**Hand-over note: small pocket watch for a jewellers' buying group**

The group wants a small open-face pocket watch, complete with its case, to sell as a gift. It shows hours, minutes and running seconds. They will take 5,000 a year.

**Use.** The owner carries it in a waistcoat pocket, among lint and a little sweat, and winds it once a day. It must run at least 30 hours on one winding. Winding and hand-setting need no key or tool, and no more than 6 N from a finger. The hands must not get moved by accident. Some people keep twisting when the watch is fully wound, so it must stand 40 N mm there.

Half the appeal is showing the works. The owner opens the watch from behind without tools, sees the wheels and the balance moving, and can correct the rate. Nothing the owner opens may come away and get lost. Shut, the watch keeps lint out.

**Limits**
- At most 40 mm across the case with all that stands out from it, 14 mm thick, and 55 mm long overall.
- At most 33 g.
- The customer's chain has a swivel hook 3 mm thick. It must pass through the watch's loop, with the loop straight out or swung up to 90° either way, and the loop must bear a 20 N tug.
- The rate may drift by no more than 1 s a day per °C.

**Price.** It must look like gold. The aim is €250 ex works, case included.

**Our side.** We are a small watch factory with our own press tools. We can't hob teeth finer than module 0.3, and our thinnest slotting saw is 0.4 mm.

## Design

Sizes are in mm. Heights run from the main plate's top face, positive toward the back.

**What the pocket and the fingers ask**

1. Three loads matter.
   - The wound mainspring gives 13 N mm at the barrel.
   - A 40 N mm twist at full wind reaches the barrel as 40 × 42/25 = 67 N mm through the winding wheels.
   - The chain pulls with 20 N.

**A movement that can be seen**

2. The train stands under separate bars and cocks on one main plate. A full plate with the balance above it hides the wheels. It also lifts the balance's 3.45 of height on top of the bars, which makes a 12.3 watch about 15.8 thick, over the limit of 14.

3. The case band is 35 across. A band of 38.8 would still fit the 40 limit with its setting pin, but has (38.8/35)² = 1.23 times the plan area, and mass is already the hardest target. The barrel sets the plate's radius of 15: its axis is 7.88 from the centre and its teeth reach 7.04 further, to 14.92. Plate, bars and cocks are aluminium: their 1,760 mm³ weigh 4.8 g, where brass would weigh 15.0 g and bring the watch to 41 g. The steel pivots of the barrel arbor and the lower one of the centre pinion would wear aluminium, so they turn in three brass bushes, 2.6 across.

**Thirty hours and more from one barrel**

4. The mainspring is 1.2 × 0.16 × 325. It fills 52 of the 109 mm² between core and drum wall, and a half-full barrel gives the most turns. It gives about 6.9 turns, and each lasts 78/12 = 6.5 hours: 45 hours.

5. Wheel pairs of 64/8, 60/8 and 60/6 turn the escape wheel 600 times an hour. Its 15 teeth give 18,000 beats. The fourth wheel turns once a minute and carries the seconds hand.

6. There is no stopwork, so the barrel's teeth take the over-wind: 67/6.83 = 9.8 N. They are 0.8 wide and solid with the drum, while the centre, third and fourth wheels are 0.25 thick.

**Keeping the rate**

7. A lever escapement leaves the balance free for most of its swing. A cylinder escapement has fewer pieces, but rubs on the balance all the time.

8. A self-compensating hairspring, rated at 0.6 s a day per °C, deals with temperature. A rim of steel and brass could do it too, but needs two bonded metals and adjustment watch by watch, which the price won't carry. So the balance is one ring of nickel silver, 11.8 over its screws. A regulator on the balance cock corrects the rate with a fingernail.

**One crown, two jobs**

9. The crown winds. Pressing a pin in the case's side slides a toothed clutch along the stem, out of the winding pinion and into the setting wheel. The usual rival is a crown that pulls out. Drawn out by the clutch's 0.85 stroke, its shoulder would stand 4.0 from the bow's axis and leave 2.9 for a 3 mm hook, so the bow would have to grow. A pocket can also pull it out, whereas the pin must be held in while the crown is turned.

10. The pin's stroke is 0.65. The yoke spring starts it at about 1.6 N and ends at 4.9 N. A guard beside the pin leaves only 0.4 of it proud.

11. The hands ride on an arbor through the hollow centre pinion. A bowed washer lets them slip at about 0.5 N mm, so setting spares the train.

**A case that looks like gold**

12. The case is gilt. In 14 carat gold the two back covers alone, even as flat discs of π(17.2² + 15.7²) × 0.3 = 510 mm³, weigh 6.7 g. At about €50 a gram that is €335, more than the whole watch may cost.

13. Back and inner dust cover are hinged opposite the crown and snap over undercut rims. A screwed back is simpler, but comes away in the hand. The second cover adds about 2 g, and gives lint a second rim to pass.

14. The bow is 1.5 brass wire, sprung into two ears of the pendant. Its inside is 6.9 from its axis. The crown reaches 3.4, so the hook has 3.5 at the tightest angle.

**Making it at 5,000 a year**

- Plate, bars and cocks: milled from aluminium and anodised gold. Jewel holes, bush holes, steady pins and their holes are finished after that, as the film would take up the pins' 0.01 of play.
- Bushes: turned from brass, pressed in, then brought to size.
- Train and motion wheels: blanked from brass strip. The escape wheel is blanked from hard steel strip.
- Pinions and winding wheels: their modules, 0.13 to 0.21, are below our hobs, so they are moulded in steel. Fine pivots are turned afterwards.
- Barrel: turned from drawn gear rod, so its teeth stand proud of the drum.
- Balance and pallet staffs: turned, hardened and polished.
- Stem, barrel arbor, hand arbor and special screws: headed from wire. Slots are 0.4, as our saw needs. The collet's 0.15 split is too fine for it, and must be widened or cut by wire.
- Slender springs and the regulator: cut from hard strip, as a die can't hold such narrow shapes.
- Middle and bezel: turned from brass tube. Covers: drawn from brass disc, with bored snaps.
- Pendant, crown and pin guard: moulded in steel and gilt.
- Dial: copper, engraved and enamelled. Hands: stamped steel, blackened.
- Bought: jewels, stones, mainspring, hairspring, friction washer, glass, small screws and pins.

**Putting it together**

1. Press jewels, two bushes and banking pins into the plate, and the third bush into the barrel's bar; screw on the lower endstone plate.
2. Stand in the fourth wheel, escape wheel and lever; fit the pallet bridge.
3. Fit the balance with its hairspring, then its cock.
4. Stand in barrel, centre and third wheels; fit the remaining bars and cocks, then the winding wheels and click.
5. Lower the case middle, with its setting pin already in, over the movement and lock the case screw.
6. Lay in the stem's pinions, push in the stem, fit its bridle, and spring in the bow.
7. From the dial side add the yoke with its spring and keeper. Push the hand arbor through from the back, then add motion work, dial and hands.
8. Press on the bezel and pin the two covers.

**Check against the brief**

| Target | Verdict |
|---|---|
| 40 across | Met: 36.2 over the setting pin |
| 14 thick | Met: 12.3 |
| 55 long | Met: 48.7 over the bow |
| 33 g | Met: 31 g, with plate, bars and cocks in aluminium. In brass they would make it 41 g, and leaving off both covers would save only about 5 g of that |
| 30 hours | Met by sum: 45 |
| 6 N at the finger | Winding met by sum: about 10 N mm on a 2.8 radius, 3.6 N. Setting not shown: 4.9 N leaves out friction, and a yoke spring 0.30 wide instead of 0.28 gives 4.9 × (0.30/0.28)³ = 6.0 N. It must be made weaker |
| No accidental setting | Met: needs pin and crown together |
| 40 N mm at full wind | To be tested. At worst, with the 9.8 N at a barrel tooth's tip, its root sees about 9.8 × 0.39 × 6/(0.8 × 0.27²) = 390 MPa, and drawn brass yields at about 300. Unless a test clears them, the teeth must be wider or of a stronger metal |
| 3 mm hook | Met: 3.5 at the tightest angle |
| 20 N tug | To be tested. The wire sees up to about 10 × (1.4 + 5.6)/0.33 = 210 MPa, at its outer shoulders, as its 45° points push outward; the hold of its ends in the ears is unproven |
| 1 s a day per °C | To be tested; the hairspring is rated at 0.6 |
| Works in view, rate corrected without tools | Met for view and regulator: 30.2 opening, regulator within reach. Opening by thumb is to be tested: about 25 N at the lips is an estimate, and the snap bore's 0.02 tolerance adds a third |
| Nothing comes away | Met at the back: both covers are hinged, opening 88° and 92°. Open at the front: the bezel does come off. It is meant for service only, but its thumb lip invites the owner, so it must lose the lip or gain a hinge |
| Lint | To be tested: close snap rims, no gaskets |
| A little sweat | Not shown: the gilding's thickness isn't set, and the hinge pins are plain spring steel, which rusts; they need stainless |
| €250 | Not costed; pieces, moulds and labour must be priced before release. Gilt brass, the one-metal balance, blanked wheels and moulded pinions serve it |

Weak spots still open:
- With 0.12 pivots the balance swings an estimated 265° lying flat but only about 220° upright, so its rate will depend more on position. The group must say what spread it allows.
- The yoke spring reaches about 1,300 MPa at full stroke, a strain of 0.63 %. For hardened spring steel that is a thin margin, so a longer blade must bring it down.
- The stem, and the minute and setting wheels on their posts, run on the aluminium itself and will wear it sooner than brass. They turn little: the stem about 24/6.5 × 42/25 = 6 times a day, the minute wheel 8 times, the setting wheel 8 × 30/13 = 18 times. The wear must still be worked out, or these places bushed too.

design.py (build123d, millimetres) builds the pieces and their assembly, and ends with product, the parts list, where each made piece names the folder of its shop programs. Its other words: bodies: what moves as one, the first standing still; joins: how the copies of a body hold; joints: a tree, each at 0 in the pose drawn; stops: copies that meet at the end of a range; couples: gears, screws, belts and cables; followers: pushed along until they touch; springs: their two ends; order: each copy with the way it comes from, and how far; show: about six seconds of the product at work; stands: false if it is held, hung or bolted down; pushed: stays until it is moved on; bends: pressed aside as the other moves; in_place: wound, tied or threaded where it sits; yearly: how many are made in a year; spec: the ratings, loads, sizes and flows of such a product; tolerances: datums, sizes and fits that matter, by piece. Part 1 of 3:

FILE: design.py
from functools import cache
from math import atan2, cos, degrees, dist, radians, sin, sqrt

from build123d import *

# Watch frame: origin on the centre wheel's axis in the plate's top face, x along the stem, z toward the back.

CUT, KEEP = Mode.SUBTRACT, Mode.INTERSECT
level = Plane.XY.offset
O = (0, 0)


def at(r, angle, centre=O):
    return centre[0] + r * cos(radians(angle)), centre[1] + r * sin(radians(angle))


def heading(a, b):
    return degrees(atan2(b[1] - a[1], b[0] - a[0]))


def seen_from(frame, point):
    return tuple((frame.inverse() * Pos(point)).position)[:2]


CASE_R, OPENING_R, BAND_Z, FRONT_Z, SNAP_R, STEP_R, HOLLOW_R, HOLLOW_Z = 17.5, 15.1, 1.4, -2.2, 16.9, 16, 16.2, 1.1
GRIP, DRIVE, SEAM = 0.01, 0.04, 0.03  # interference in a broached hole, and in soft punched strip; gap for solder or shellac
PLAY, SNUG = 0.05, 0.02  # running play; play of a ground pivot in a sized hole
COVER_T, BEZEL_GRIP, LEAD_IN = 0.3, 0.03, 0.2
# A cover's barb springs over the crest of its rim into the undercut; it shuts and opens with about 25 N at the lip
UNDERCUT, SNAP_H = 0.03, 0.85
BACK_SNAP, DUST_SNAP = (16.95, BAND_Z), (15.45, 2.45)  # radius of the crest, height of the shoulder
SNAP_SEAT = [(-UNDERCUT, 0), (-UNDERCUT, 0.5), (0, 0.7), (-0.06, SNAP_H)]  # from crest and shoulder
SNAP_BORE = [(0.02, 0), (-UNDERCUT, 0.4), (-UNDERCUT, 0.5), (0.02, 0.8), (-0.06, SNAP_H + 0.1)]
STEP_Z, RIM_Z = BACK_SNAP[1] + SNAP_H, DUST_SNAP[1] + SNAP_H
BACK_DOME = (BACK_SNAP[0] - PLAY, BACK_SNAP[1], [(1.6, 35), (3, 48)])  # inside radius as drawn, rim, bends (radius, angle)
DUST_DOME = (DUST_SNAP[0] - PLAY, DUST_SNAP[1], [(0.6, 83)])
BACK_HINGE, DUST_HINGE, BACK_OPEN, DUST_OPEN = (-17, 0, 1.5), (-15.5, 0, 2.75), 88, 92
KNUCKLE_D, KNUCKLE_L, END_KNUCKLE_L, MITRE, HINGE_PIN_D, KNUCKLE_SEAT_R = 1, 3.6, 2.3, 60, 0.5, 0.52
KNUCKLE_BORE = HINGE_PIN_D + 2 * PLAY  # the cover turns freely on the pin, which is tight in the end knuckles
LIP_T, LIP_R, LIP_SPAN, BACK_LIP, BEZEL_LIP = 0.4, 17.8, 20, -27, 40
DUST_LIP = 0  # opposite the hinge
GLASS_R, GLASS_Z, GLASS_T, BEZEL_R = 14.6, -4.9, 0.5, 14.2
SPIGOT_D, NECK_D, CUP_X, EAR_X, EAR_Y, SOCKET = 2.2, 3.2, 21.9, 22.8, 3.6, 0.4
EAR_HOLE_D, EAR_SINK_D, EAR_DEPTH = 0.8, 1.56, 0.5
CROWN_ROWS, FLUTES = [(22, 1.65), (22.6, 2.25), (23.4, 2.65), (24.2, 2.8), (25, 2.55), (25.5, 1.85), (25.75, 0.7)], 22
BOW_D, BOW_LEG, BOW_POINT, BOW_BENDS = 1.5, 0.4, 0.38, [(1.6, 32), (3.3, 97)]  # radius and angle, from the ear on
PIN_ANGLE, PIN_Z, PIN_D, PIN_STROKE, COLLAR_R, COLLAR_Z, PIN_END, PIN_CHAMFER = 24, -0.5, 0.9, 0.65, 15.95, 0.3, 18.65, 0.15

# Frame. Inside corners are R0.8
PLATE_R, SEAT_R, LEDGE_Z, DIAL_Z, BRIDGE_R, TOP, UNDER, BEVEL, CORNER = 15, 15.4, -1.3, -3, 14.95, 3, 2.25, 0.12, 0.8
TRAIN_FLOOR, BARREL_FLOOR, BALANCE_FLOOR, DIAL_FLOOR = -1.5, -1.05, -0.45, -2.1
YOKE_FLOOR, BRIDLE_FLOOR, BARREL_ROOF, CLUTCH_ROOF, SLOT_ROOF, WINDING_FLOOR = -1.05, -0.48, 1.35, 1.55, 2.15, 2.45
M05, M07, M1, M12 = 0.5, 0.7, 1, 1.2
PITCH = {M05: 0.1, M07: 0.15, M1: 0.2, M12: 0.2}
HEAD_D, HEAD_H, SMALL_HEAD_D, SMALL_HEAD_H = 1.55, 0.6, 1.2, 0.35
STEADY_D, STEADY_PLAY, STEADY_H, STEADY_SINK_D, DOWEL_D = 0.7, 0.01, 0.6, 0.9, 0.6  # their play lets an upper jewel move 0.02
DIAMOND = [(0.25, 0), (0, 0.55), (-0.25, 0), (0, -0.55)]  # each second pin is relieved toward the first, and only keeps its bridge from turning
JEWEL_D, SMALL_JEWEL_D, JEWEL_T, SINK_D, SHAKE = 1.4, 0.9, 0.4, 2.1, 0.03
PIVOT_D = 0.3
BALANCE_PIVOT_D = 0.12  # leaves the balance a swing of about 220 degrees upright and 265 flat, when wound
SETTING_D, SETTING_RIM_D, SETTING_RIM_T, SETTING_SINK_D, CENTRE_JEWEL_D = 3, 3.4, 0.2, 2.8, 2.3
JEWEL_HOLE, SMALL_JEWEL_HOLE, CENTRE_JEWEL_HOLE = [d - GRIP for d in (JEWEL_D, SMALL_JEWEL_D, CENTRE_JEWEL_D)]  # for friction jewels, NIHS 25
ENDSTONE_T, ENDSTONE_SEAT_D, WINDOW_D = 0.3, SMALL_JEWEL_D + PLAY, 0.7
SETTING_SCREWS = [at(2.05, a) for a in (6, 138, -138)]
BUSH_D, BUSH_HOLE = 2.6, 2.6 - GRIP  # brass bushes in the aluminium, wider than the shoulders that turn on them

# Gears: module, teeth of the driver, teeth of the driven. 18,000 beats an hour, 6.5 hours a turn of the barrel
BARREL_PAIR, CENTRE_PAIR, THIRD_PAIR, FOURTH_PAIR = (0.175, 78, 12), (0.16, 64, 8), (0.14, 60, 8), (0.13, 60, 6)
WINDING_M, RATCHET_N, CROWN_WHEEL_N, WINDING_N = 0.21, 42, 39, 25
MOTION_M, CANNON_N, MINUTE_N, MINUTE_LEAVES, HOUR_N, SETTING_N, DOGS = 0.2, 10, 30, 8, 32, 13, 12
WHEEL, LEAF, EVEN = (0.47, 1.25, 1.4), (0.36, 0.6, 1.6), (0.42, 1.05, 1.45)  # share of pitch, addendum, dedendum
STOUT, BARREL_TEETH_T, TEETH_ROOF = (0.5, 1.25, 1), 0.8, 0.3  # the barrel's teeth, which take the crown's torque at full wind
WHEEL_T, WINDING_Z, WINDING_T, WINDING_SINK = 0.25, 2.5, 0.6, 2.92
BARREL_Z, CENTRE_Z, THIRD_Z, FOURTH_Z, ESCAPE_Z, MINUTE_Z, HOUR_Z = -0.85, 1.35, 1.8, -1.3, -0.85, -2.4, -2.85
CENTRE_SEAT, THIRD_SEAT, FOURTH_SEAT, ESCAPE_SEAT, MINUTE_SEAT, HOUR_SEAT = 1.3, 0.7, 0.7, 0.6, 1.2, 2.2
LOWER_PIVOT_D, CENTRE_PIVOT_D, CENTRE_BORE, CANNON_BORE, CANNON_D, MINUTE_POST_D, SETTING_POST_D = 1.1, 1, 0.7, 0.5, 1.12, 0.5, 1
WASHER_D, WASHER_T, WASHER_SQUEEZE, WASHER_Z, WASHER_ROOF = 3.4, 0.1, 0.075, (-1.75, -1.55), -1.45  # the hands' friction
DRUM_D, DRUM_BORE, LID_D, LID_Z, LID_T, SPRING_Z = 13, 12.3, 12.6, 0.95, 0.25, -0.35
ARBOR_D, CORE_D, ARBOR_PIVOT_D, ARBOR_SQUARE, BARREL_SHAKE = 2, 3.6, 1.7, 1.2, 0.04
HOOK_R, HOOK_Z, HOOK_H, HOOK_SPAN, BARB_D, BARB_Z, BARB_SLANT = 1.98, 0.3, 0.5, (15, 45), 0.8, 0.4, 55  # the mainspring's two hooks
HUB_D, HUB_Z, NUT_D, NUT_T, NUT_BOSS_D, NUT_BOSS, KEY_HOLE_D, KEY_HOLES = 2.9, 1.8, 4.2, 0.5, 1.7, 0.5, 0.7, [(1.4, 0), (-1.4, 0)]


def apart(module, a, b):
    return module * (a + b) / 2


BAR = 35.3  # direction of the bars
BARREL = at(apart(*BARREL_PAIR), -60.5)
THIRD = at(apart(*CENTRE_PAIR), BAR + 180)
FOURTH = (THIRD[0] - sqrt(apart(*THIRD_PAIR) ** 2 - THIRD[1] ** 2), 0)
ESCAPE = at(apart(*FOURTH_PAIR), 112, FOURTH)
CROWN_WHEEL = (BARREL[0] + sqrt(apart(WINDING_M, RATCHET_N, CROWN_WHEEL_N) ** 2 - BARREL[1] ** 2), 0)
MINUTE = (apart(MOTION_M, CANNON_N, MINUTE_N), 0)
SETTER = (MINUTE[0] + apart(MOTION_M, MINUTE_N, SETTING_N), 0)

# Escapement, in a straight line
LINE, LEVER_AWAY, FORK_AWAY = 32, 3.3, 4.55
LEVER, BALANCE = at(LEVER_AWAY, LINE, ESCAPE), at(LEVER_AWAY + FORK_AWAY, LINE, ESCAPE)
ESCAPE_N, ESCAPE_T, TOOTH_R, HEEL_R, CLUB, ESCAPE_REST = 15, 0.2, 2.8, 2.86, 2.5, 30
SPAN, PALLET_ARC, DRAW, UNLOCK, DROP, BANK = 30, 7.5, 19, 4.2, 6.9, 8.2  # degrees; 13 of draw are left on the banking
STONE_L, LEVER_T, SHANK_W, IMPULSE_R, IMPULSE_D, ROLLER_R, ROLLER_Z, ROLLER_TOP = 0.85, 0.42, 0.36, 1, 0.35, 1.4, -0.45, 0.4
LEVER_Z, LEVER_SEAT, IMPULSE_L, BANKING_D, PALLET_BRIDGE_T = -0.96, 0.45, 1.25, 0.5, 0.5
SAFETY_R, SAFETY_Z, CRESCENT_D, DART_L, DART_Z = 0.7, (-1.32, -1.04), 1, 4, -1.3  # the dart clears the small roller by 0.1 and overlaps it by 0.15
BANKINGS = [at((SHANK_W + BANKING_D + GRIP) / 2, LINE + s * (BANK + 90), at(2.25, LINE + s * BANK, LEVER)) for s in (1, -1)]
PALLET_SCREWS, PALLET_PINS = [[at(3.15, 180 + s * a) for s in (1, -1)] for a in (45, 65)]
RIM_R, RIM_W, BALANCE_Z, BALANCE_H, ARM_T, ARM_ANGLE, NICK_D, NICKS = 5.35, 0.35, 0.25, 0.9, 0.3, 119, 0.4, (166, 346)
BALANCE_SCREWS = [a + b for b in (0, 180) for a in (16, 42, 67, 95, 108, 132, 144, 156)]
ROLLER_SEAT, BALANCE_SEAT, COLLET_SEAT, COLLET_Z, COLLET_T, SPIRAL_Z, CURB_R = 0.6, 0.8, 0.6, 1.25, 0.7, 1.5, 2.85
CURB_D, CURB_FOOT_D, CURBS_APART = 0.3, 0.4, 0.44  # hole, thick end and centres of the curb pins; the hairspring has 0.02 of play between them
STUD, STUD_BACK, STUD_SCREW_Z, WING = [(0, 2.15), (0.55, 3.35), (-0.55, 3.35)], 3.33, (UNDER + TOP) / 2, 4.3
CAP_D, CAP_SINK_D, CAP_SCREWS, REGULATOR_T, REGULATOR_ANGLE = 3.1, 1.3, [(0, 1), (0, -1)], 0.3, BAR + 4
LOWER_CAP_D, LOWER_CAP_T = 3.2, 0.5
TICK_DEPTH = 0.06
SCALE_LINES = [((x, -2), (x, 2)) for x in (6.1, 6.7)] + [((6.1, 0.4 * k), (6.7, 0.4 * k)) for k in range(-4, 5)]

# Each bridge: its place, its screws and its steady pins
BARREL_BRIDGE = (Location(), [(10.7, 6.6), (12.05, -4.75), (-4.5, -12.15)], [(9, 5), (-2.2, -13.6)])
CENTRE_BRIDGE = (Location(O, BAR), [(-12, 0), (7.85, 2.4)], [(-13.9, 0), (9.05, 3.8)])
FOURTH_COCK = (Location(FOURTH, 213.5), [(5.5, 0)], [(7, 1.1), (4.85, -1.1)])
ESCAPE_COCK = (Location(ESCAPE, 210.3), [(4.35, 0)], [(5.45, 0.75), (3.65, -1)])
BALANCE_COCK = (Location(BALANCE, BAR), [(7.7, 0)], [(9.3, -1.3), (7.1, 1.4)])
BRIDGES = [BARREL_BRIDGE, CENTRE_BRIDGE, FOURTH_COCK, ESCAPE_COCK, BALANCE_COCK]
BRIDGE_SCREWS, STEADIES = [[seen_from(b[0].inverse(), p) for b in BRIDGES for p in b[k]] for k in (1, 2)]

# Winding and setting; sizes along the stem are x
STEM_D, STEM_SQUARE, PILOT_D, STEM_X, SQUARE_X, STEM_GROOVE, STEM_THREAD = 1.4, 1, 0.9, 8.2, (9.3, 12.1), (13.9, 14.5), (22.2, 24.4)
CROWN_TAPPED = STEM_THREAD[1] + 0.3
CLUTCH_D, CLUTCH_NECK_D, CONTRATE_X, CLUTCH_X, GROOVE_X, DOG_X, WINDER_X = 2.9, 2.05, 10.25, 10.7, (10.98, 11.72), (12, 12.35), (12.8, 13.7)
SLOT_X, SLOT_W, CLUTCH_STROKE, SHOULDER_D, SHOULDER_H = 13, 1.55, 0.85, 1.2, 0.38
CLICK, CLICK_GAP, CLICK_SPRING, SPRING_T = (10.7, -8.2), -40, (0.4, -14.05), 0.4
YOKE, YOKE_SPRING, YOKE_SPRING_T, YOKE_WALL, BRIDLE_T = (10, 9.3), (7.2, 2.6), 1, 6.4, 0.8
KEEPER_SCREW, KEEPER_X, KEEPER_Y, KEEPER_Z, KEEPER_T = (11.05, -2.9), (10, 12.1), (-3.9, 0.9), -1.6, 0.5
STEM_SCREW = (13.1, 4.1)
CASE_SCREW, FEET, FOOT_D, KEY_H = at(14.2, 231.4), [(7.25, 9.15), (-7, -9.3)], 1.1, 0.45
KEY_ANGLES = [83, -3]  # from each dial foot to its screw
DIAL_SCREWS = [at(1.4, a, foot) for a, foot in zip(KEY_ANGLES, FEET)]
DIAL_T, FOOT_TIP_D, HAND_T, SECONDS_HAND_Z, HOUR_HAND_Z, MINUTE_HAND_Z, HOUR_HAND_D, MINUTE_HAND_D = 0.4, 0.8, 0.2, -3.9, -4.35, -4.8, 1.7, 0.9
SECONDS_PIVOT_Z, SECONDS_HAND_D = -3.7, 0.6
DIAL_TICKS = [(O, 60, 12.7, 13.5), (O, 12, 11.6, 12.7), (FOURTH, 12, 2.6, 3.3)]  # centre, count, from, to

# Holes: places, diameter; a thread stands at its major diameter
PALLET_HOLES, DOWELS, LOWER_CAP_SCREWS = [[seen_from(Location(BALANCE, LINE).inverse(), p) for p in places] for places in (PALLET_SCREWS, PALLET_PINS, CAP_SCREWS)]
PLATE_HOLES = [(FEET, FOOT_D + PLAY), ([STEM_SCREW], M07 + 2 * PLAY), (STEADIES[:4], STEADY_D), (DOWELS, DOWEL_D), (BANKINGS, BANKING_D)]
PLATE_BORES = [([THIRD, FOURTH, ESCAPE, LEVER], JEWEL_HOLE, TRAIN_FLOOR)]  # sized, and the floor they open in
PLATE_FINE_BORES = [([BALANCE], SMALL_JEWEL_HOLE, TRAIN_FLOOR), ([O, BARREL], BUSH_HOLE, BARREL_FLOOR), (STEADIES[4:], STEADY_D, 0)]  # the cocks' pins stand close together, so their holes are sized
PLATE_THREADS = [([*BRIDGE_SCREWS, *DIAL_SCREWS, CASE_SCREW], M1, 0), ([YOKE, YOKE_SPRING, KEEPER_SCREW], M07, 0), (PALLET_HOLES, M07, BALANCE_FLOOR),
                 (LOWER_CAP_SCREWS, M05, TRAIN_FLOOR)]


# ---- Features that many pieces share

def disc(centre, r, mode=Mode.ADD):
    with Locations(centre):
        Circle(r, mode=mode)


def outline(*points, mode=Mode.ADD):
    area = sum(a[0] * b[1] - a[1] * b[0] for a, b in zip(points, points[1:] + points[:1]))
    return Polygon(*(points if area > 0 else points[::-1]), align=None, mode=mode)


def rounds(places, d, z0, z1, mode=CUT):
    """Holes, or with Mode.ADD posts, between two heights."""
    with Locations(*[(*p, (z0 + z1) / 2) for p in places]):
        Cylinder(d / 2, abs(z1 - z0), mode=mode)


def shaft(z, *steps):
    """Diameters one on the other: (diameter, up to this height)."""
    for d, to in steps:
        rounds([O], d, z, to, Mode.ADD)
        z = to


def turned(*points, mode=Mode.ADD):
    add(Solid.revolve(Face(Wire.make_polygon([(r, 0, z) for r, z in points])), 360, Axis.Z), mode=mode)


def sink(place, d, z):
    with Locations((*place, z - d / 4)):
        Cone(0, d / 2, d / 2, mode=CUT)


def cross_hole(frame, d, x0, x1):
    with Locations(frame * Pos((x0 + x1) / 2, 0, 0) * Rot(0, 90, 0)):
        Cylinder(d / 2, x1 - x0, mode=CUT)


def engraved(a, b):
    """The V of an engraved line from a to b."""
    vee = Face(Wire.make_polygon([(0, 0, -TICK_DEPTH), (0, 0.1, 0.1 - TICK_DEPTH), (0, -0.1, 0.1 - TICK_DEPTH)]))
    return Location(a, heading(a, b)) * Solid.extrude(vee, (dist(a, b), 0, 0))


@cache
def teeth(module, count, form):
    """Watch teeth: radial flanks, ogival tips; the first points along x."""
    r, half = module * count / 2, form[0] * 180 / count
    tip, root = r + form[1] * module, r - form[2] * module
    with BuildLine() as tooth:
        for s in (1, -1):
            Line(at(root, s * half), at(r, s * half))
            TangentArc(at(r, s * half), at(tip, s * half * 0.3), tangent=at(1, s * half))
        Line(at(tip, -half * 0.3), at(tip, half * 0.3))
        Line(at(root, half), at(root, 360 / count - half))
    return Face(Wire([edge.rotate(Axis.Z, 360 * k / count) for k in range(count) for edge in tooth.edges()]))


def leaves(module, count, form, z0, z1, turn=0):
    extrude(Pos(0, 0, z0) * Rot(0, 0, turn) * teeth(module, count, form), z1 - z0, dir=(0, 0, 1))


def cross_out(rim_r, hub_r, arms, arm_w):
    with BuildSketch(mode=Mode.PRIVATE) as windows:
        Circle(rim_r)
        Circle(hub_r, mode=CUT)
        with PolarLocations(rim_r / 2, arms):
            Rectangle(rim_r + 0.2, arm_w, mode=CUT)
        fillet(windows.vertices(), 0.1)
    extrude(windows.sketch, 1, both=True, mode=CUT)


def spiral(radii, thick, way=1):
    """A strip wound in half turns, starting on +x."""
    with BuildSketch() as strip:
        with BuildLine():
            for side in (-thick / 2, thick / 2):
                for k, (a, b) in enumerate(zip(radii, radii[1:])):
                    s = (-1) ** k
                    ThreePointArc((s * (a + side), 0), (s * (a - b) / 2, s * way * ((a + b) / 2 + side)), (-s * (b + side), 0))
            for r in (radii[0], radii[-1]):
                Line((r - thick / 2, 0), (r + thick / 2, 0))
        make_face()
    return strip.sketch


def blade(start, through, tip, width):
    with BuildSketch() as leaf:
        SlotArc(Edge.make_three_point_arc(start, through, tip), width)
    return leaf.sketch


# ---- Case

def band():
    with BuildPart() as p:
        with BuildSketch(Plane.XZ):
            with BuildLine():
                edge = ThreePointArc((SNAP_R + COVER_T, -BAND_Z), (CASE_R, 0), (SNAP_R + COVER_T, BAND_Z))
                Polyline(edge @ 1, (0, BAND_Z), (0, -BAND_Z), edge @ 0)
            make_face()
        revolve(axis=Axis.Z)
    return p.part


def snap(form, r, z):
    return [(r + out, z + up) for out, up in form]


PIN_FRAME = Rot(0, 0, PIN_ANGLE) * Pos(0, 0, PIN_Z)
FRONT_STEPS = [(SNAP_R - PLAY, FRONT_Z), (SNAP_R, FRONT_Z + LEAD_IN), (SNAP_R, -BAND_Z)]
BACK_STEPS = [*snap(SNAP_SEAT, *BACK_SNAP), (STEP_R, STEP_Z), (STEP_R, DUST_SNAP[1]), *snap(SNAP_SEAT, *DUST_SNAP)]


def make_middle():
    with BuildPart() as p:
        add(band())
        turned((0, FRONT_Z), *FRONT_STEPS, *BACK_STEPS, (0, RIM_Z))
        shaft_bores = [(SEAT_R + PLAY / 2, FRONT_Z, LEDGE_Z), (PLATE_R + PLAY, LEDGE_Z, 0), (HOLLOW_R, 0, HOLLOW_Z), (OPENING_R, HOLLOW_Z, RIM_Z)]
        for r, z0, z1 in shaft_bores:
            rounds([O], 2 * r, z0, z1)
        with BuildSketch(Plane.XZ):  # beds of the knuckles
            with Locations(*[(x, z + 1) for x, _, z in (BACK_HINGE, DUST_HINGE)]):
                SlotCenterToCenter(2, 2 * KNUCKLE_SEAT_R, rotation=90)
        extrude(amount=8, both=True, mode=CUT)
        with BuildSketch(level(COLLAR_Z)):  # room for the setting pin's collar
            with Locations(at(COLLAR_R - 1.5, PIN_ANGLE)):
                RectangleRounded(3, 3.2, CORNER, rotation=PIN_ANGLE)
        extrude(amount=-3, mode=CUT)
        cross_hole(Location(), SPIGOT_D + PLAY, 14, 18)
        cross_hole(PIN_FRAME, PIN_D + PLAY, 14, 18)
    return p.part


def dome(r, rim, bends, grow=0):
    with BuildPart() as p:
        with BuildSketch(Plane.XZ):
            with BuildLine():
                last = Line((r + grow, rim), (r + grow, rim + SNAP_H))
                for radius, angle in bends:
                    last = JernArc(last @ 1, last % 1, radius + grow, angle)
                slope = 90 - sum(angle for _, angle in bends)
                last = JernArc(last @ 1, last % 1, (last @ 1).X / sin(radians(slope)), slope)
                Polyline(last @ 1, (0, rim), (r + grow, rim))
            make_face()
        revolve(axis=Axis.Z)
    return p.part


def cover(form, hinge, seat=None):
    with BuildPart() as p:
        add(dome(*form, COVER_T))
        add(dome(*form), mode=CUT)
        if seat:
            bore = snap(SNAP_BORE, *seat)
            turned((0, bore[0][1]), *bore, (0, bore[-1][1]), mode=CUT)
        with Locations(hinge):
            Cylinder(KNUCKLE_SEAT_R, 16, rotation=(90, 0, 0), mode=CUT)
            Box(2.7, 16, 2, align=(Align.CENTER, Align.CENTER, Align.MAX), mode=CUT)  # the rim is eased beside the hinge
    return p.part


def make_back():
    return cover(BACK_DOME, BACK_HINGE, BACK_SNAP)

def make_dust_cover():
    return cover(DUST_DOME, DUST_HINGE, DUST_SNAP)


def make_knuckle():
    with BuildPart() as p:
        Cylinder(KNUCKLE_D / 2, KNUCKLE_L)
        Hole(KNUCKLE_BORE / 2)
    return p.part


def make_end_knuckle():
    with BuildPart() as p:
        shaft(0, (KNUCKLE_D, 2 * END_KNUCKLE_L))
        Hole(HINGE_PIN_D / 2)
        split(bisect_by=Plane((0, 0, END_KNUCKLE_L), z_dir=(-sin(radians(MITRE)), 0, cos(radians(MITRE)))), keep=Keep.BOTTOM)
    return p.part

def make_thumb_lip():
    with BuildPart() as p:
        with BuildSketch():
            with BuildLine():
                edge = ThreePointArc(at(LIP_R - 0.25, -LIP_SPAN / 2), (LIP_R, 0), at(LIP_R - 0.25, LIP_SPAN / 2))
                Polyline(edge @ 1, O, edge @ 0)
            make_face()
            Circle(SNAP_R + COVER_T + 0.02, mode=CUT)
        extrude(amount=LIP_T)
    return p.part


BEZEL_LEDGE = DIAL_Z - SHAKE  # shuts the plate's flange in all round
BEZEL_BORE = [(SNAP_R - BEZEL_GRIP, -BAND_Z), (SNAP_R - BEZEL_GRIP, FRONT_Z - 0.2), (16.2, BEZEL_LEDGE), (OPENING_R, BEZEL_LEDGE), (OPENING_R, -4.3),
              (GLASS_R, GLASS_Z + 0.1), (GLASS_R, GLASS_Z - GLASS_T), (BEZEL_R, GLASS_Z - GLASS_T), (BEZEL_R, GLASS_Z - GLASS_T - 0.3)]
BEZEL_ROUND = 3


def make_bezel():
    with BuildPart() as p:
        with BuildSketch(Plane.XZ):
            with BuildLine():
                arc = CenterArc((BEZEL_R, BEZEL_BORE[-1][1] + BEZEL_ROUND), BEZEL_ROUND, -90, 90)
                Polyline(arc @ 1, (BEZEL_R + BEZEL_ROUND, -BAND_Z), *BEZEL_BORE)
            make_face()
        revolve(axis=Axis.Z)
    return p.part


def make_crystal():
    r, rise = BEZEL_R - 0.1, 1.3
    with BuildPart() as p:
        with BuildSketch(Plane.XZ):
            with BuildLine():
                for z in (0, -GLASS_T):
                    TangentArc((0, z - rise), (r, z), tangent=(1, 0))
                Polyline((r, 0), (GLASS_R, 0), (GLASS_R, -GLASS_T), (r, -GLASS_T))
                Line((0, -rise), (0, -rise - GLASS_T))
            make_face()
        revolve(axis=Axis.Z)
    return p.part


def pendant_cup():
    with BuildPart() as p:
        turned((0, CUP_X), (1.75, CUP_X), (2.35, 22.6), (2.75, 23.4), (2.9, 24), (0, 24))
    return p.part


def make_pendant(drilled=True):
    """Its z is the stem's axis, as for the crown, stem and stem pinions."""
    r = NECK_D / 2
    with BuildPart() as p:
        for z, thick, wide in [(20.8, 1.4, 1.45), (21.4, 2.25, 2.7), (22.2, 2.75, 3.7), (23, 2.8, 3.85), (23.7, 2.4, 3.35)]:
            with BuildSketch(level(z)):
                Ellipse(thick, wide)
        loft()
        Box(8, 2 * EAR_Y, 60, mode=KEEP)
        with BuildSketch(Plane.XZ):
            with BuildLine():
                waist = ThreePointArc((r, 18.8), (r - 0.2, 19.5), (r, 20.2))
                Polyline(waist @ 1, (r, 21.2), (0, 21.2), (0, 15.9), (SPIGOT_D / 2, 15.9), (SPIGOT_D / 2, CASE_R), (r, CASE_R), waist @ 0)
            make_face()
        revolve(axis=Axis.Z)
        add(pendant_cup(), mode=CUT)
        with BuildSketch(Plane.YZ):
            outline((-1.3, 22.3), (1.3, 22.3), (3.2, 24), (-3.2, 24))
        extrude(amount=4, both=True, mode=CUT)
        if drilled:
            Hole((STEM_D + PLAY) / 2, 30)
            with Locations(*[Plane((0, s * EAR_Y, EAR_X), z_dir=(0, s, 0)) for s in (1, -1)]):
                CounterSinkHole(EAR_HOLE_D / 2, EAR_SINK_D / 2, EAR_DEPTH, 90)
    return p.part


def make_crown(drilled=True):
    with BuildPart() as p:
        for z, r in CROWN_ROWS:
            with BuildSketch(level(z)):
                with BuildLine():
                    for a in (360 * k / FLUTES for k in range(FLUTES)):
                        ThreePointArc(at(0.92 * r, a), at(r, a + 180 / FLUTES), at(0.92 * r, a + 360 / FLUTES))
                make_face()
        loft()
        if drilled:
            rounds([O], M12, CROWN_ROWS[0][0], CROWN_TAPPED)
    return p.part


def bow_bends():
    """The two bends of a side, and the wide one that closes the bow symmetrically."""
    y, turn = EAR_Y - SOCKET + BOW_LEG, 0
    for r, a in BOW_BENDS:
        y, turn = y + r * (sin(radians(turn + a)) - sin(radians(turn))), turn + a
    return [*BOW_BENDS, (y / sin(radians(turn)), 360 - 2 * turn), *BOW_BENDS[::-1]]


def make_bow():
    with BuildPart() as p:
        with BuildLine():
            last = Line((0, EAR_Y - SOCKET), (0, EAR_Y - SOCKET + BOW_LEG))
            for r, a in bow_bends():
                last = JernArc(last @ 1, last % 1, r, -a)
            Line(last @ 1, (0, SOCKET - EAR_Y))
        with BuildSketch(Plane.XZ.offset(SOCKET - EAR_Y)):
            Circle(BOW_D / 2)
        sweep()
        chamfer(p.faces().filter_by(GeomType.PLANE).edges(), BOW_POINT)
    return p.part


def make_pin_guard(drilled=True):
    """An olive on the band, notched for the thumbnail. Its z is the pin's axis."""
    with BuildPart() as p:
        for z, share in [(17.1, 1), (17.6, 0.97), (18, 0.75), (18.25, 0.35)]:
            with BuildSketch(level(z)):
                Ellipse(0.9 * share, 2.2 * share)
        loft()
        add(Rot(0, -90, 0) * Pos(0, 0, -PIN_Z) * band(), mode=CUT)
        split(bisect_by=level(SNAP_R + COVER_T + 0.02))
        with Locations((0, 0, CASE_R + 1)):
            Cylinder(0.65, 4, rotation=(0, 90, 0), mode=CUT)
        if drilled:
            Hole((PIN_D + PLAY) / 2, 30)
    return p.part


PIN_STEPS = [(PIN_D, BRIDGE_R + PIN_STROKE), (1.5, COLLAR_R), (PIN_D, PIN_END)]


def make_setting_pin():
    with BuildPart() as p:
        shaft(OPENING_R, *PIN_STEPS)
        chamfer(p.edges().sort_by(Axis.Z)[-1], PIN_CHAMFER)
    return p.part


# ---- Frame

def stem_room(z):
    """The pocket of the sliding pinion, and the half bearings of the stem."""
    with BuildSketch() as pocket:
        with Locations((SQUARE_X[0] + 1.9, 0)):
            RectangleRounded(3.8, 3.8, CORNER)
    extrude(pocket.sketch, z, mode=CUT)
    with BuildSketch() as pilot:
        SlotCenterPoint((STEM_X + 1, 0), (STEM_X, 0), PILOT_D + 2 * PLAY)
        split(bisect_by=Plane.XZ)
    revolve(pilot.sketch, Axis.X, mode=CUT)
    cross_hole(Location(), STEM_D + 2 * PLAY, SLOT_X, 16)


def pinion_slot(length, z):
    with BuildSketch() as slot:
        with Locations((SLOT_X, 0)):
            SlotOverall(length, SLOT_W, rotation=90)
    extrude(slot.sketch, z, mode=CUT)


def teeth_room(z):
    """Round the barrel's teeth, which come to the rim."""
    with BuildSketch() as room:
        disc(BARREL, 7.15)
        with Locations(at(15, heading(O, BARREL))):
            Rectangle(4, 4, rotation=heading(O, BARREL))
    extrude(room.sketch, z, mode=CUT)


def make_main_plate():
    with BuildPart() as p:
        shaft(DIAL_Z, (2 * SEAT_R, LEDGE_Z), (2 * PLATE_R, 0))
        rounds([BALANCE], 12.1, BALANCE_FLOOR, 0)
        teeth_room(BARREL_FLOOR)
        rounds([O], 2.8, BARREL_FLOOR, 0)
        with BuildSketch():
            for centre, r in [(THIRD, 1.2), (FOURTH, 4.3), (ESCAPE, 3.05), (LEVER, 2.6), (BALANCE, 1.7)]:
                disc(centre, r)
            with Locations(at(FORK_AWAY / 2, LINE, LEVER)):
                Rectangle(FORK_AWAY, 2.6, rotation=LINE)
        extrude(amount=TRAIN_FLOOR, mode=CUT)
        rounds([O], 29, DIAL_Z, DIAL_FLOOR)
        rounds([O], WASHER_D + 0.5, DIAL_Z, WASHER_ROOF)
        rounds([SETTER], 4.2, DIAL_Z, YOKE_FLOOR + PLAY)
        with BuildSketch(level(YOKE_FLOOR)) as yoke_room:
            outline((9, 1), (13, 1), (16.5, 6), (10.2, 11.1), (8.6, 10.2), (8.6, 8), (YOKE_WALL, 8), (YOKE_WALL, -0.6), (7.6, 1))
            fillet(yoke_room.vertices().filter_by(lambda v: v.Y > 1.5), CORNER)
        extrude(amount=DIAL_Z, mode=CUT)
        with BuildSketch(level(KEEPER_Z)) as ledge:  # of the yoke's keeper
            x, y = KEEPER_X[0] - PLAY, KEEPER_Y[0] - PLAY
            outline((x, y), (SLOT_X, y), (SLOT_X, 0), (x, 0))
            fillet(ledge.vertices(), CORNER)
        extrude(amount=DIAL_Z, mode=CUT)
        with BuildSketch(level(BRIDLE_FLOOR)) as bed:  # its outer wall takes a pull on the crown
            outline((12.1, -2.3), (STEM_GROOVE[1], -2.3), (STEM_GROOVE[1], 1.8), (17, 1.8), (17, 7.5), (12.1, 7.5))
            fillet(bed.vertices(), CORNER)
        extrude(amount=DIAL_Z, mode=CUT)
        with BuildSketch():
            with Locations(at(15.3, PIN_ANGLE)):
                SlotOverall(4, 1.7, rotation=PIN_ANGLE)
        extrude(amount=DIAL_Z, mode=CUT)
        stem_room(DIAL_Z)
        pinion_slot(6.8, DIAL_Z)
        rounds([MINUTE], MINUTE_POST_D, DIAL_Z + PLAY, DIAL_FLOOR, Mode.ADD)
        rounds([SETTER], SETTING_POST_D, DIAL_Z + PLAY, YOKE_FLOOR + PLAY, Mode.ADD)
        for places, d, *_ in PLATE_HOLES + PLATE_BORES + PLATE_FINE_BORES + PLATE_THREADS:
            rounds(places, d, DIAL_Z, 0)
        for steady in STEADIES:
            sink(steady, STEADY_SINK_D, 0)
    return p.part


def bridge(plan, fixing, relief, jewels=()):
    """A bevelled bar on its feet, with sunk screws, steady pins and jewel holes."""
    _, screws, pins = fixing
    with BuildPart() as p:
        extrude(plan, TOP)
        chamfer(p.edges().group_by(Axis.Z)[-1], BEVEL)
        for centre, r, z in relief:
            rounds([centre], 2 * r, 0, z)
        with BuildSketch():
            with Locations(Location(pins[1], heading(*pins))):
                outline(*DIAMOND)
            disc(pins[1], (STEADY_D - STEADY_PLAY) / 2, KEEP)
            disc(pins[0], (STEADY_D - STEADY_PLAY) / 2)
        extrude(amount=-STEADY_H)
        with Locations(*[(*s, TOP) for s in screws]):
            CounterBoreHole(M1 / 2 + PLAY, HEAD_D / 2 + PLAY, HEAD_H)
        for jewel in jewels:
            rounds([jewel], JEWEL_HOLE, 0, TOP)
            sink(jewel, SINK_D, TOP)
    return p.part


def cock_plan(fixing, tip_r, taper, wing=False):
    with BuildSketch() as plan:
        Circle(tip_r)
        a = 90 + taper
        outline(at(tip_r, -a), at(16, -taper, at(tip_r, -a)), at(16, taper, at(tip_r, a)), at(tip_r, a))
        if wing:  # for the hairspring's stud
            outline((0.5, 0.5), (1.35, WING), (-1.35, WING), (-0.5, 0.5))
            fillet(plan.vertices().filter_by(lambda v: 1.5 < v.Y < 2.5 and 0.6 < abs(v.X) < 1), CORNER)
        disc(seen_from(fixing[0], O), BRIDGE_R, KEEP)
    return plan.sketch


def fourth_cock_plan():
    return cock_plan(FOURTH_COCK, 1.55, 1)


def escape_cock_plan():
    return cock_plan(ESCAPE_COCK, 1.35, 1)


def balance_cock_plan():
    return cock_plan(BALANCE_COCK, 1.95, 1.8, wing=True)


def centre_bridge_plan():
    balance = seen_from(CENTRE_BRIDGE[0], BALANCE)
    with BuildSketch() as plan:
        disc(balance, 9.35)
        disc(balance, 7.15, CUT)
        outline((0, -3), (12, -3), (12, 4.7), (0, 4.7), mode=KEEP)
        outline((0, -1.9), (0, 1.9), (-16, 1.9), (-16, -1.9))
        Circle(1.9)
        fillet(plan.vertices().filter_by(lambda v: 0.5 < v.X < 2.5), CORNER)
        Circle(BRIDGE_R, mode=KEEP)
    return plan.sketch


def barrel_bridge_plan():
    with BuildSketch() as plan:
        Circle(BRIDGE_R)
        with Locations(Rot(0, 0, BAR)):
            outline((-16, -5.45), (0, -5.45), (0, 2.25), (16, 2.25), (16, 16), (-16, 16), mode=CUT)
        Circle(5.45, mode=CUT)
        disc(BALANCE, 11, CUT)
    return plan.sketch


def make_fourth_cock():
    return bridge(fourth_cock_plan(), FOURTH_COCK, [(O, 4.4, UNDER)], [O])


def make_escape_cock():
    return bridge(escape_cock_plan(), ESCAPE_COCK, [(O, 3.1, UNDER)], [O])


def make_balance_cock():
    with BuildPart() as p:
        add(bridge(balance_cock_plan(), BALANCE_COCK, [(O, 6.3, UNDER)]))
        rounds([O], SMALL_JEWEL_HOLE, 0, TOP)
        rounds(CAP_SCREWS, M05 + 2 * PLAY, 0, TOP)
        with BuildSketch():
            outline(*STUD)
        extrude(amount=TOP, mode=CUT)
        cross_hole(Location((0, 0, STUD_SCREW_Z), 90), M05, STUD_BACK, WING + 0.1)
        for a, b in SCALE_LINES:
            add(Pos(0, 0, TOP) * engraved(a, b), mode=CUT)
    return p.part


CENTRE_BRIDGE_JEWEL = seen_from(CENTRE_BRIDGE[0], THIRD)


def make_centre_bridge():
    with BuildPart() as p:
        add(bridge(centre_bridge_plan(), CENTRE_BRIDGE, [(O, 5.6, UNDER), (CENTRE_BRIDGE_JEWEL, 4.6, UNDER)], [CENTRE_BRIDGE_JEWEL]))
        with Locations((0, 0, TOP)):
            CounterBoreHole(SETTING_D / 2, SETTING_RIM_D / 2 + PLAY, SETTING_RIM_T)
        rounds(SETTING_SCREWS, M05, 0, TOP)
    return p.part


TAPPED_Z = 1
CORE_KEY, CORE_KEY_D, CORE_KEY_H = (-1, 0), 0.4, 0.35  # a pin that keeps the crown wheel's core from undoing its screw


def make_barrel_bridge():
    with BuildPart() as p:
        add(bridge(barrel_bridge_plan(), BARREL_BRIDGE, [(BARREL, DRUM_D / 2 + 0.2, BARREL_ROOF)]))
        with BuildSketch(level(WINDING_FLOOR)):  # beds of the click spring, the click and the winding wheels
            Circle(16)
            Circle(14.15, mode=CUT)
            outline(O, at(20, -89), at(20, -50), mode=KEEP)
            disc(CLICK_SPRING, 0.9)
            outline(at(0.9, 117, CLICK_SPRING), (-3, -14.8), (-3, -16), (0.4, -16), CLICK_SPRING)
            outline((6.6, -10.2), (9, -12.8), (13.5, -8.2), CLICK, (8.4, -7.6))
            for centre, r in [(CLICK, 1.3), (BARREL, 5), (CROWN_WHEEL, 4.7)]:
                disc(centre, r)
        extrude(amount=1, mode=CUT)
        rounds([(CROWN_WHEEL[0] + CORE_KEY[0], 0)], CORE_KEY_D, WINDING_FLOOR, WINDING_FLOOR + CORE_KEY_H, Mode.ADD)
        teeth_room(TEETH_ROOF)
        stem_room(CLUTCH_ROOF)
        pinion_slot(6.8, SLOT_ROOF)
        pinion_slot(4.5, TOP)
        rounds([BARREL], BUSH_HOLE, 0, TOP)
        rounds([BARREL], HUB_D + 0.2, HUB_Z - PLAY, TOP)
        rounds([CLICK, CLICK_SPRING], M07, TAPPED_Z, TOP)
        rounds([CROWN_WHEEL], M1, TAPPED_Z, TOP)
        with Locations((*STEM_SCREW, TOP)):
            CounterBoreHole((M07 + PLAY) / 2, SMALL_HEAD_D / 2 + PLAY, SMALL_HEAD_H)
    return p.part


DOWEL_HOLE = DOWEL_D - STEADY_PLAY - GRIP  # its steady pins are pressed in


def make_pallet_bridge():
    """Its origin is the balance's axis."""
    with BuildPart() as p:
        with BuildSketch() as plan:
            Circle(4.1)
            Circle(2, mode=CUT)
            outline(O, at(8, 100), (-8, 0), at(8, -100), mode=KEEP)
            with Locations((0.3 - FORK_AWAY, 0)):
                SlotCenterToCenter(0.6, 1.9)
            fillet(plan.vertices().filter_by(lambda v: v.X > -4.2), 0.4)
        extrude(amount=PALLET_BRIDGE_T)
        rounds([(-FORK_AWAY, 0)], SMALL_JEWEL_HOLE, 0, 1)
        rounds(PALLET_PINS, DOWEL_HOLE, 0, 1)
        rounds(PALLET_SCREWS, M07 + PLAY, 0, 1)
    return p.part


def make_jewel_setting():
    with BuildPart() as p:
        shaft(UNDER, (SETTING_D + 2 * GRIP, TOP - SETTING_RIM_T), (SETTING_RIM_D, TOP))
        Hole(CENTRE_JEWEL_HOLE / 2, 5)
        sink(O, SETTING_SINK_D, TOP)
    return p.part


def bush(bore, z0, z1):
    """Flush with the aluminium on both sides; its bore is brought to size when it is in."""
    with BuildPart() as p:
        shaft(z0, (BUSH_D, z1))
        rounds([O], bore, -5, 5)
    return p.part


def make_centre_bush():
    return bush(LOWER_PIVOT_D + PLAY, WASHER_ROOF, BARREL_FLOOR)


def make_lower_barrel_bush():
    return bush(LOWER_PIVOT_D, DIAL_FLOOR, BARREL_FLOOR)


def make_upper_barrel_bush():
    return bush(ARBOR_PIVOT_D, BARREL_ROOF, HUB_Z - PLAY)


# ---- Barrel and train. The pinions are moulded in steel, as no hob is so fine

DRUM_TOP, TEETH_TOP = LID_Z + LID_T, BARREL_Z + BARREL_TEETH_T
BARB = Pos(DRUM_BORE / 2, 0, BARB_Z) * Rot(0, 0, -BARB_SLANT)  # slanted, so that the spring's pull draws its barb in

def make_barrel_drum():
    with BuildPart() as p:
        shaft(BARREL_Z, (DRUM_D, DRUM_TOP))
        leaves(*BARREL_PAIR[:2], STOUT, BARREL_Z, TEETH_TOP)
        rounds([O], DRUM_BORE, SPRING_Z, LID_Z)
        rounds([O], LID_D, LID_Z, DRUM_TOP)
        Hole(ARBOR_D / 2)
        cross_hole(BARB, BARB_D, -1, 1.5)
    return p.part


def make_barrel_lid():
    with BuildPart() as p:
        shaft(0, (LID_D + 2 * GRIP, LID_T))
        Hole(ARBOR_D / 2)
    return p.part


ARBOR_END = DIAL_FLOOR + 0.1
ARBOR_STEPS = [(LOWER_PIVOT_D - SNUG, BARREL_FLOOR + SHAKE), (ARBOR_D - SNUG, SPRING_Z + BARREL_SHAKE / 2), (CORE_D, LID_Z - BARREL_SHAKE / 2),
               (ARBOR_D - SNUG, BARREL_ROOF - SHAKE), (ARBOR_PIVOT_D - SNUG, WINDING_SINK - NUT_BOSS - PITCH[M1]), (M1, WINDING_SINK + NUT_T)]
HOOK = [at(CORE_D / 2, HOOK_SPAN[0] + 3), at(HOOK_R, HOOK_SPAN[0]), at(HOOK_R, HOOK_SPAN[0] + 10), at(CORE_D / 2, HOOK_SPAN[1])]

def make_barrel_arbor():
    with BuildPart() as p:
        shaft(ARBOR_END, *ARBOR_STEPS)
        with BuildSketch(level(HUB_Z)):
            Circle(2)
            Rectangle(ARBOR_SQUARE, ARBOR_SQUARE, mode=CUT)
        extrude(amount=1, mode=CUT)
        with BuildSketch(level(HOOK_Z)):
            outline(O, *HOOK)
        extrude(amount=HOOK_H / 2, both=True)
    return p.part


def make_mainspring():
    """13 N mm when wound; 6.9 turns run the watch for 45 hours. It has an eye at its inner end, and its outer end is folded back to a barb."""
    thick, halves, inner, outer = 0.16, 26, CORE_D / 2 + 0.09, DRUM_BORE / 2 - 0.09
    with BuildPart() as p:
        extrude(Pos(0, 0, SPRING_Z + PLAY) * spiral([inner + (outer - inner) * k / halves for k in range(halves + 1)], thick), 1.2, dir=(0, 0, 1))
        with BuildSketch(level(HOOK_Z)):
            outline(O, at(2.12, HOOK_SPAN[0] - 0.5), at(2.12, HOOK_SPAN[1] + 2))
        extrude(amount=HOOK_H / 2 + PLAY, both=True, mode=CUT)
        with Locations(BARB * Pos(0.27, -0.11)):
            Box(0.62, thick, 0.7)
    return p.part


def wheel(module, count, form, seat, rim=None):
    with BuildPart() as p:
        leaves(module, count, form, 0, WHEEL_T)
        Hole(seat / 2)
        if rim:
            cross_out(rim, seat / 2 + 0.6, 5, 0.36)
    return p.part


def make_centre_wheel():
    return wheel(*CENTRE_PAIR[:2], WHEEL, CENTRE_SEAT, rim=4.15)


def make_third_wheel():
    return wheel(*THIRD_PAIR[:2], WHEEL, THIRD_SEAT, rim=3.5)


def make_fourth_wheel():
    return wheel(*FOURTH_PAIR[:2], WHEEL, FOURTH_SEAT, rim=3.25)


LOW, HIGH = TRAIN_FLOOR + SHAKE, UNDER - SHAKE  # shoulders of the train's arbors
LOW_END, HIGH_END = TRAIN_FLOOR - JEWEL_T - PLAY, UNDER + JEWEL_T + PLAY
HAND_ARBOR_Z = TOP - PLAY
# Each pinion: its leaves (module, count, form, from, to), its lower end and its diameters
CENTRE_PINION = ((*BARREL_PAIR[::2], LEAF, BARREL_FLOOR + SHAKE, TEETH_TOP + 0.1), WASHER_Z[1],
                 [(LOWER_PIVOT_D, BARREL_FLOOR + SHAKE), (1.5, CENTRE_Z), (CENTRE_SEAT + DRIVE, HIGH), (CENTRE_PIVOT_D, HAND_ARBOR_Z)])
THIRD_PINION = ((*CENTRE_PAIR[::2], LEAF, 1.15, THIRD_Z), LOW_END, [(PIVOT_D, LOW), (0.65, THIRD_Z), (THIRD_SEAT + DRIVE, HIGH), (PIVOT_D, HIGH_END)])
FOURTH_PINION = ((*THIRD_PAIR[::2], LEAF, 1.55, HIGH - 0.07), SECONDS_PIVOT_Z,
                 [(PIVOT_D, LOW), (FOURTH_SEAT + DRIVE, FOURTH_Z + WHEEL_T), (0.9, 1.55), (0.65, HIGH), (PIVOT_D, HIGH_END)])
ESCAPE_PINION = ((*FOURTH_PAIR[::2], LEAF, LOW, ESCAPE_Z), LOW_END,
                 [(PIVOT_D, LOW), (0.3, ESCAPE_Z), (ESCAPE_SEAT + GRIP, ESCAPE_Z + 0.3), (0.55, HIGH), (PIVOT_D, HIGH_END)])
CANNON_PINION = ((MOTION_M, CANNON_N, EVEN, HOUR_Z + 0.35, DIAL_FLOOR + PLAY), MINUTE_HAND_Z - PLAY,
                 [(MINUTE_HAND_D + DRIVE, MINUTE_HAND_Z + HAND_T), (CANNON_D, HOUR_Z + 0.35), (1.3, DIAL_FLOOR + PLAY), (WASHER_D, WASHER_Z[0])])
MINUTE_PINION = ((MOTION_M, MINUTE_LEAVES, EVEN, DIAL_Z + PLAY, MINUTE_Z), MINUTE_Z, [(MINUTE_SEAT + DRIVE, DIAL_FLOOR - SHAKE)])
SETTING_WHEEL = ((MOTION_M, SETTING_N, EVEN, MINUTE_Z - PLAY, YOKE_FLOOR), DIAL_Z + PLAY, [(1.9, MINUTE_Z)])


def pinion(sizes, bore=0):
    cut, end, steps = sizes
    with BuildPart() as p:
        shaft(end, *steps)
        leaves(*cut)
        if bore:
            rounds([O], bore, -5, 5)
    return p.part


def make_centre_pinion():
    return pinion(CENTRE_PINION, CENTRE_BORE)


def make_third_pinion():
    return pinion(THIRD_PINION)


def make_fourth_pinion():
    return pinion(FOURTH_PINION)


def make_escape_pinion():
    return pinion(ESCAPE_PINION)


# ---- Escapement and balance

def make_escape_wheel():
    rim = 2.15
    tooth = [(rim, 9.5), (TOOTH_R, 0), (HEEL_R, CLUB), (TOOTH_R - 0.12, CLUB + 2.5), (rim, 18)]
    with BuildPart() as p:
        with BuildSketch():
            outline(*[at(r, a + 360 * k / ESCAPE_N) for k in range(ESCAPE_N) for r, a in tooth])
        extrude(amount=ESCAPE_T)
        Hole(ESCAPE_SEAT / 2)
        cross_out(1.8, 0.65, 4, 0.28)
    return p.part


def pallet(side):
    """The entry (1) or exit (-1) stone in the lever: the place of its locking corner, and its letting-off corner seen from there."""
    lock = seen_from(Location((LEVER_AWAY, 0), side * UNLOCK), at(TOOTH_R, side * SPAN + PALLET_ARC / 2))
    off = seen_from(Location((LEVER_AWAY, 0), -side * DROP), at(HEEL_R, side * SPAN - PALLET_ARC / 2))
    frame = Location(lock, side * (SPAN - UNLOCK) + PALLET_ARC / 2 - DRAW)
    return frame, seen_from(frame, off)


def make_stone(side):
    x, y = pallet(side)[1]
    with BuildPart() as p:
        with BuildSketch():
            outline(O, (x, y), (STONE_L, y), (STONE_L, 0))
        extrude(amount=LEVER_T)
    return p.part


PALLET_STAFF_END = LOW_END + 0.07
PALLET_STAFF_STEPS = [(PIVOT_D, LOW), (0.7, LEVER_Z), (LEVER_SEAT + GRIP, BALANCE_FLOOR - SHAKE), (PIVOT_D, BALANCE_FLOOR + JEWEL_T + PLAY)]


def make_pallet_staff():
    with BuildPart() as p:
        shaft(PALLET_STAFF_END, *PALLET_STAFF_STEPS)
    return p.part


def make_lever():  # in one with its dart
    slot, wall, held = IMPULSE_D / 2 + 0.015, 0.25, 0.5
    fork = [(0, SHANK_W / 2), (2.6, SHANK_W / 2), (3.2, 0.5), (3.72, 0.62), (3.9, 0.45), (3.66, slot), (3.28, slot)]
    dart = [(2.9, 0.13), (DART_L - 0.2, 0.13), (DART_L, 0.03)]
    with BuildPart() as p:
        with BuildSketch(level(LEVER_Z)):
            outline(*fork, *[(x, -y) for x, y in fork[::-1]])
            outline((-0.38, 0), (-0.2, -1.55), (0.17, -1.9), (0.45, 0), (0.25, 1.6), (-0.2, 1.45))
            for side in (1, -1):
                frame, (_, y) = pallet(side)
                with Locations(frame * Pos(STONE_L + (wall - held) / 2, y / 2)):
                    RectangleRounded(held + wall, 2 * wall - y, 0.2)
                with Locations(frame):
                    outline(O, (0, y), (STONE_L, y), (STONE_L, 0), mode=CUT)
            Circle(LEVER_SEAT / 2, mode=CUT)
        extrude(amount=LEVER_T)
        with BuildSketch(level(DART_Z)):
            outline(*dart, *[(x, -y) for x, y in dart[::-1]])
        extrude(amount=LEVER_Z - DART_Z)
    return p.part


ROLLER_STEPS = [(2 * SAFETY_R, SAFETY_Z[1]), (0.95, ROLLER_Z), (2 * ROLLER_R, ROLLER_TOP)]


def make_roller():
    """A double roller: the large table carries the impulse pin, the small one lets the dart pass at its crescent only."""
    with BuildPart() as p:
        shaft(SAFETY_Z[0], *ROLLER_STEPS)
        Hole(ROLLER_SEAT / 2, 5)
        rounds([(-IMPULSE_R, 0)], IMPULSE_D + PLAY, ROLLER_Z, ROLLER_TOP)
        rounds([(-IMPULSE_R, 0)], CRESCENT_D, *SAFETY_Z)
    return p.part


ARM_Z = BALANCE_Z + BALANCE_H - ARM_T
PIVOT_L, CONE_L, STAFF_ENDS = 0.43, 0.25, (DIAL_FLOOR + 0.02, TOP - 0.02)
STAFF_START = STAFF_ENDS[0] + PIVOT_L + CONE_L
STAFF_STEPS = [(ROLLER_SEAT + GRIP, ROLLER_TOP), (1.3, ARM_Z), (BALANCE_SEAT + 2 * GRIP, COLLET_Z), (COLLET_SEAT + GRIP, STAFF_ENDS[1] - PIVOT_L - CONE_L)]


def make_balance_staff():
    """Its pivots run out in cones."""
    r = BALANCE_PIVOT_D / 2
    with BuildPart() as p:
        shaft(STAFF_START, *STAFF_STEPS)
        for end, way, (d, _) in zip(STAFF_ENDS, (1, -1), (STAFF_STEPS[0], STAFF_STEPS[-1])):
            root = end + way * (PIVOT_L + CONE_L)
            turned((0, end), (r, end), (r, end + way * PIVOT_L), (d / 2, root), (0, root))
    return p.part


NICK_Z = BALANCE_Z + BALANCE_H - PLAY


def make_balance():
    with BuildPart() as p:
        shaft(BALANCE_Z, (2 * RIM_R, BALANCE_Z + BALANCE_H))
        rounds([O], 2 * (RIM_R - RIM_W), BALANCE_Z, ARM_Z)
        with BuildSketch() as windows:
            Circle(RIM_R - RIM_W)
            Rectangle(2 * RIM_R, 1.1, mode=CUT)
            Circle(1, mode=CUT)
            fillet(windows.vertices(), CORNER)
        extrude(amount=2, mode=CUT)
        Hole(BALANCE_SEAT / 2, 5)
        for angles, d, z in [(BALANCE_SCREWS, M05, BALANCE_Z + BALANCE_H / 2), (NICKS, NICK_D, NICK_Z)]:
            for a in angles:
                cross_hole(Rot(0, 0, a) * Pos(0, 0, z), d, RIM_R - RIM_W - 0.2, RIM_R + 0.1)
    return p.part


HAIR_T, HAIR_H = 0.03, 0.215  # 110 long to the curb: 2.5 swings a second with the balance's 35 mg cm2
COLLET_D, SPLIT_W, PINNING_D, PINNING_L, PINNING_X, PINNED_Y = 1.5, 0.15, 0.4, 0.4, 0.33, -0.15
PINNING_Z = SPIRAL_Z + HAIR_H / 2
STUD_HOLE = Pos(0, CURB_R - PINNED_Y, PINNING_Z)


def make_collet():
    """Split to grip the staff; the hairspring is pinned in a hole of its own."""
    with BuildPart() as p:
        shaft(COLLET_Z, (COLLET_D, COLLET_Z + COLLET_T))
        Hole(COLLET_SEAT / 2, 5)
        with Locations((0, COLLET_D / 2)):
            Box(SPLIT_W, COLLET_D, 5, mode=CUT)
        cross_hole(Pos(0, 0, PINNING_Z), PINNING_D, 0, COLLET_D)
    return p.part


def make_spring_pin():
    """Its flat wedges the hairspring's end against the side of the hole; its z is the hole's axis."""
    with BuildPart() as p:
        shaft(0, (PINNING_D + GRIP, PINNING_L))
        split(bisect_by=Plane.XZ.offset(-PINNED_Y - HAIR_T / 2), keep=Keep.BOTTOM)
    return p.part


def make_hairspring():
    first = COLLET_D / 2 + PLAY
    with BuildPart() as p:
        with BuildSketch():
            add(spiral([first + 0.075 * k for k in range(21)] + [CURB_R, CURB_R], HAIR_T, -1))
            with Locations((first, 0)):
                Rectangle(0.1, -2 * PINNED_Y - HAIR_T, mode=CUT)
            with Locations((PINNING_X, PINNED_Y)):  # bent in, for the collet
                Rectangle(first - PINNING_X, HAIR_T, align=(Align.MIN, Align.CENTER))
            with Locations((CURB_R, 0)):  # through the stud
                Rectangle(HAIR_T, 0.45, align=(Align.CENTER, Align.MAX))
        extrude(amount=HAIR_H, dir=(0, 0, 1))
    return p.part
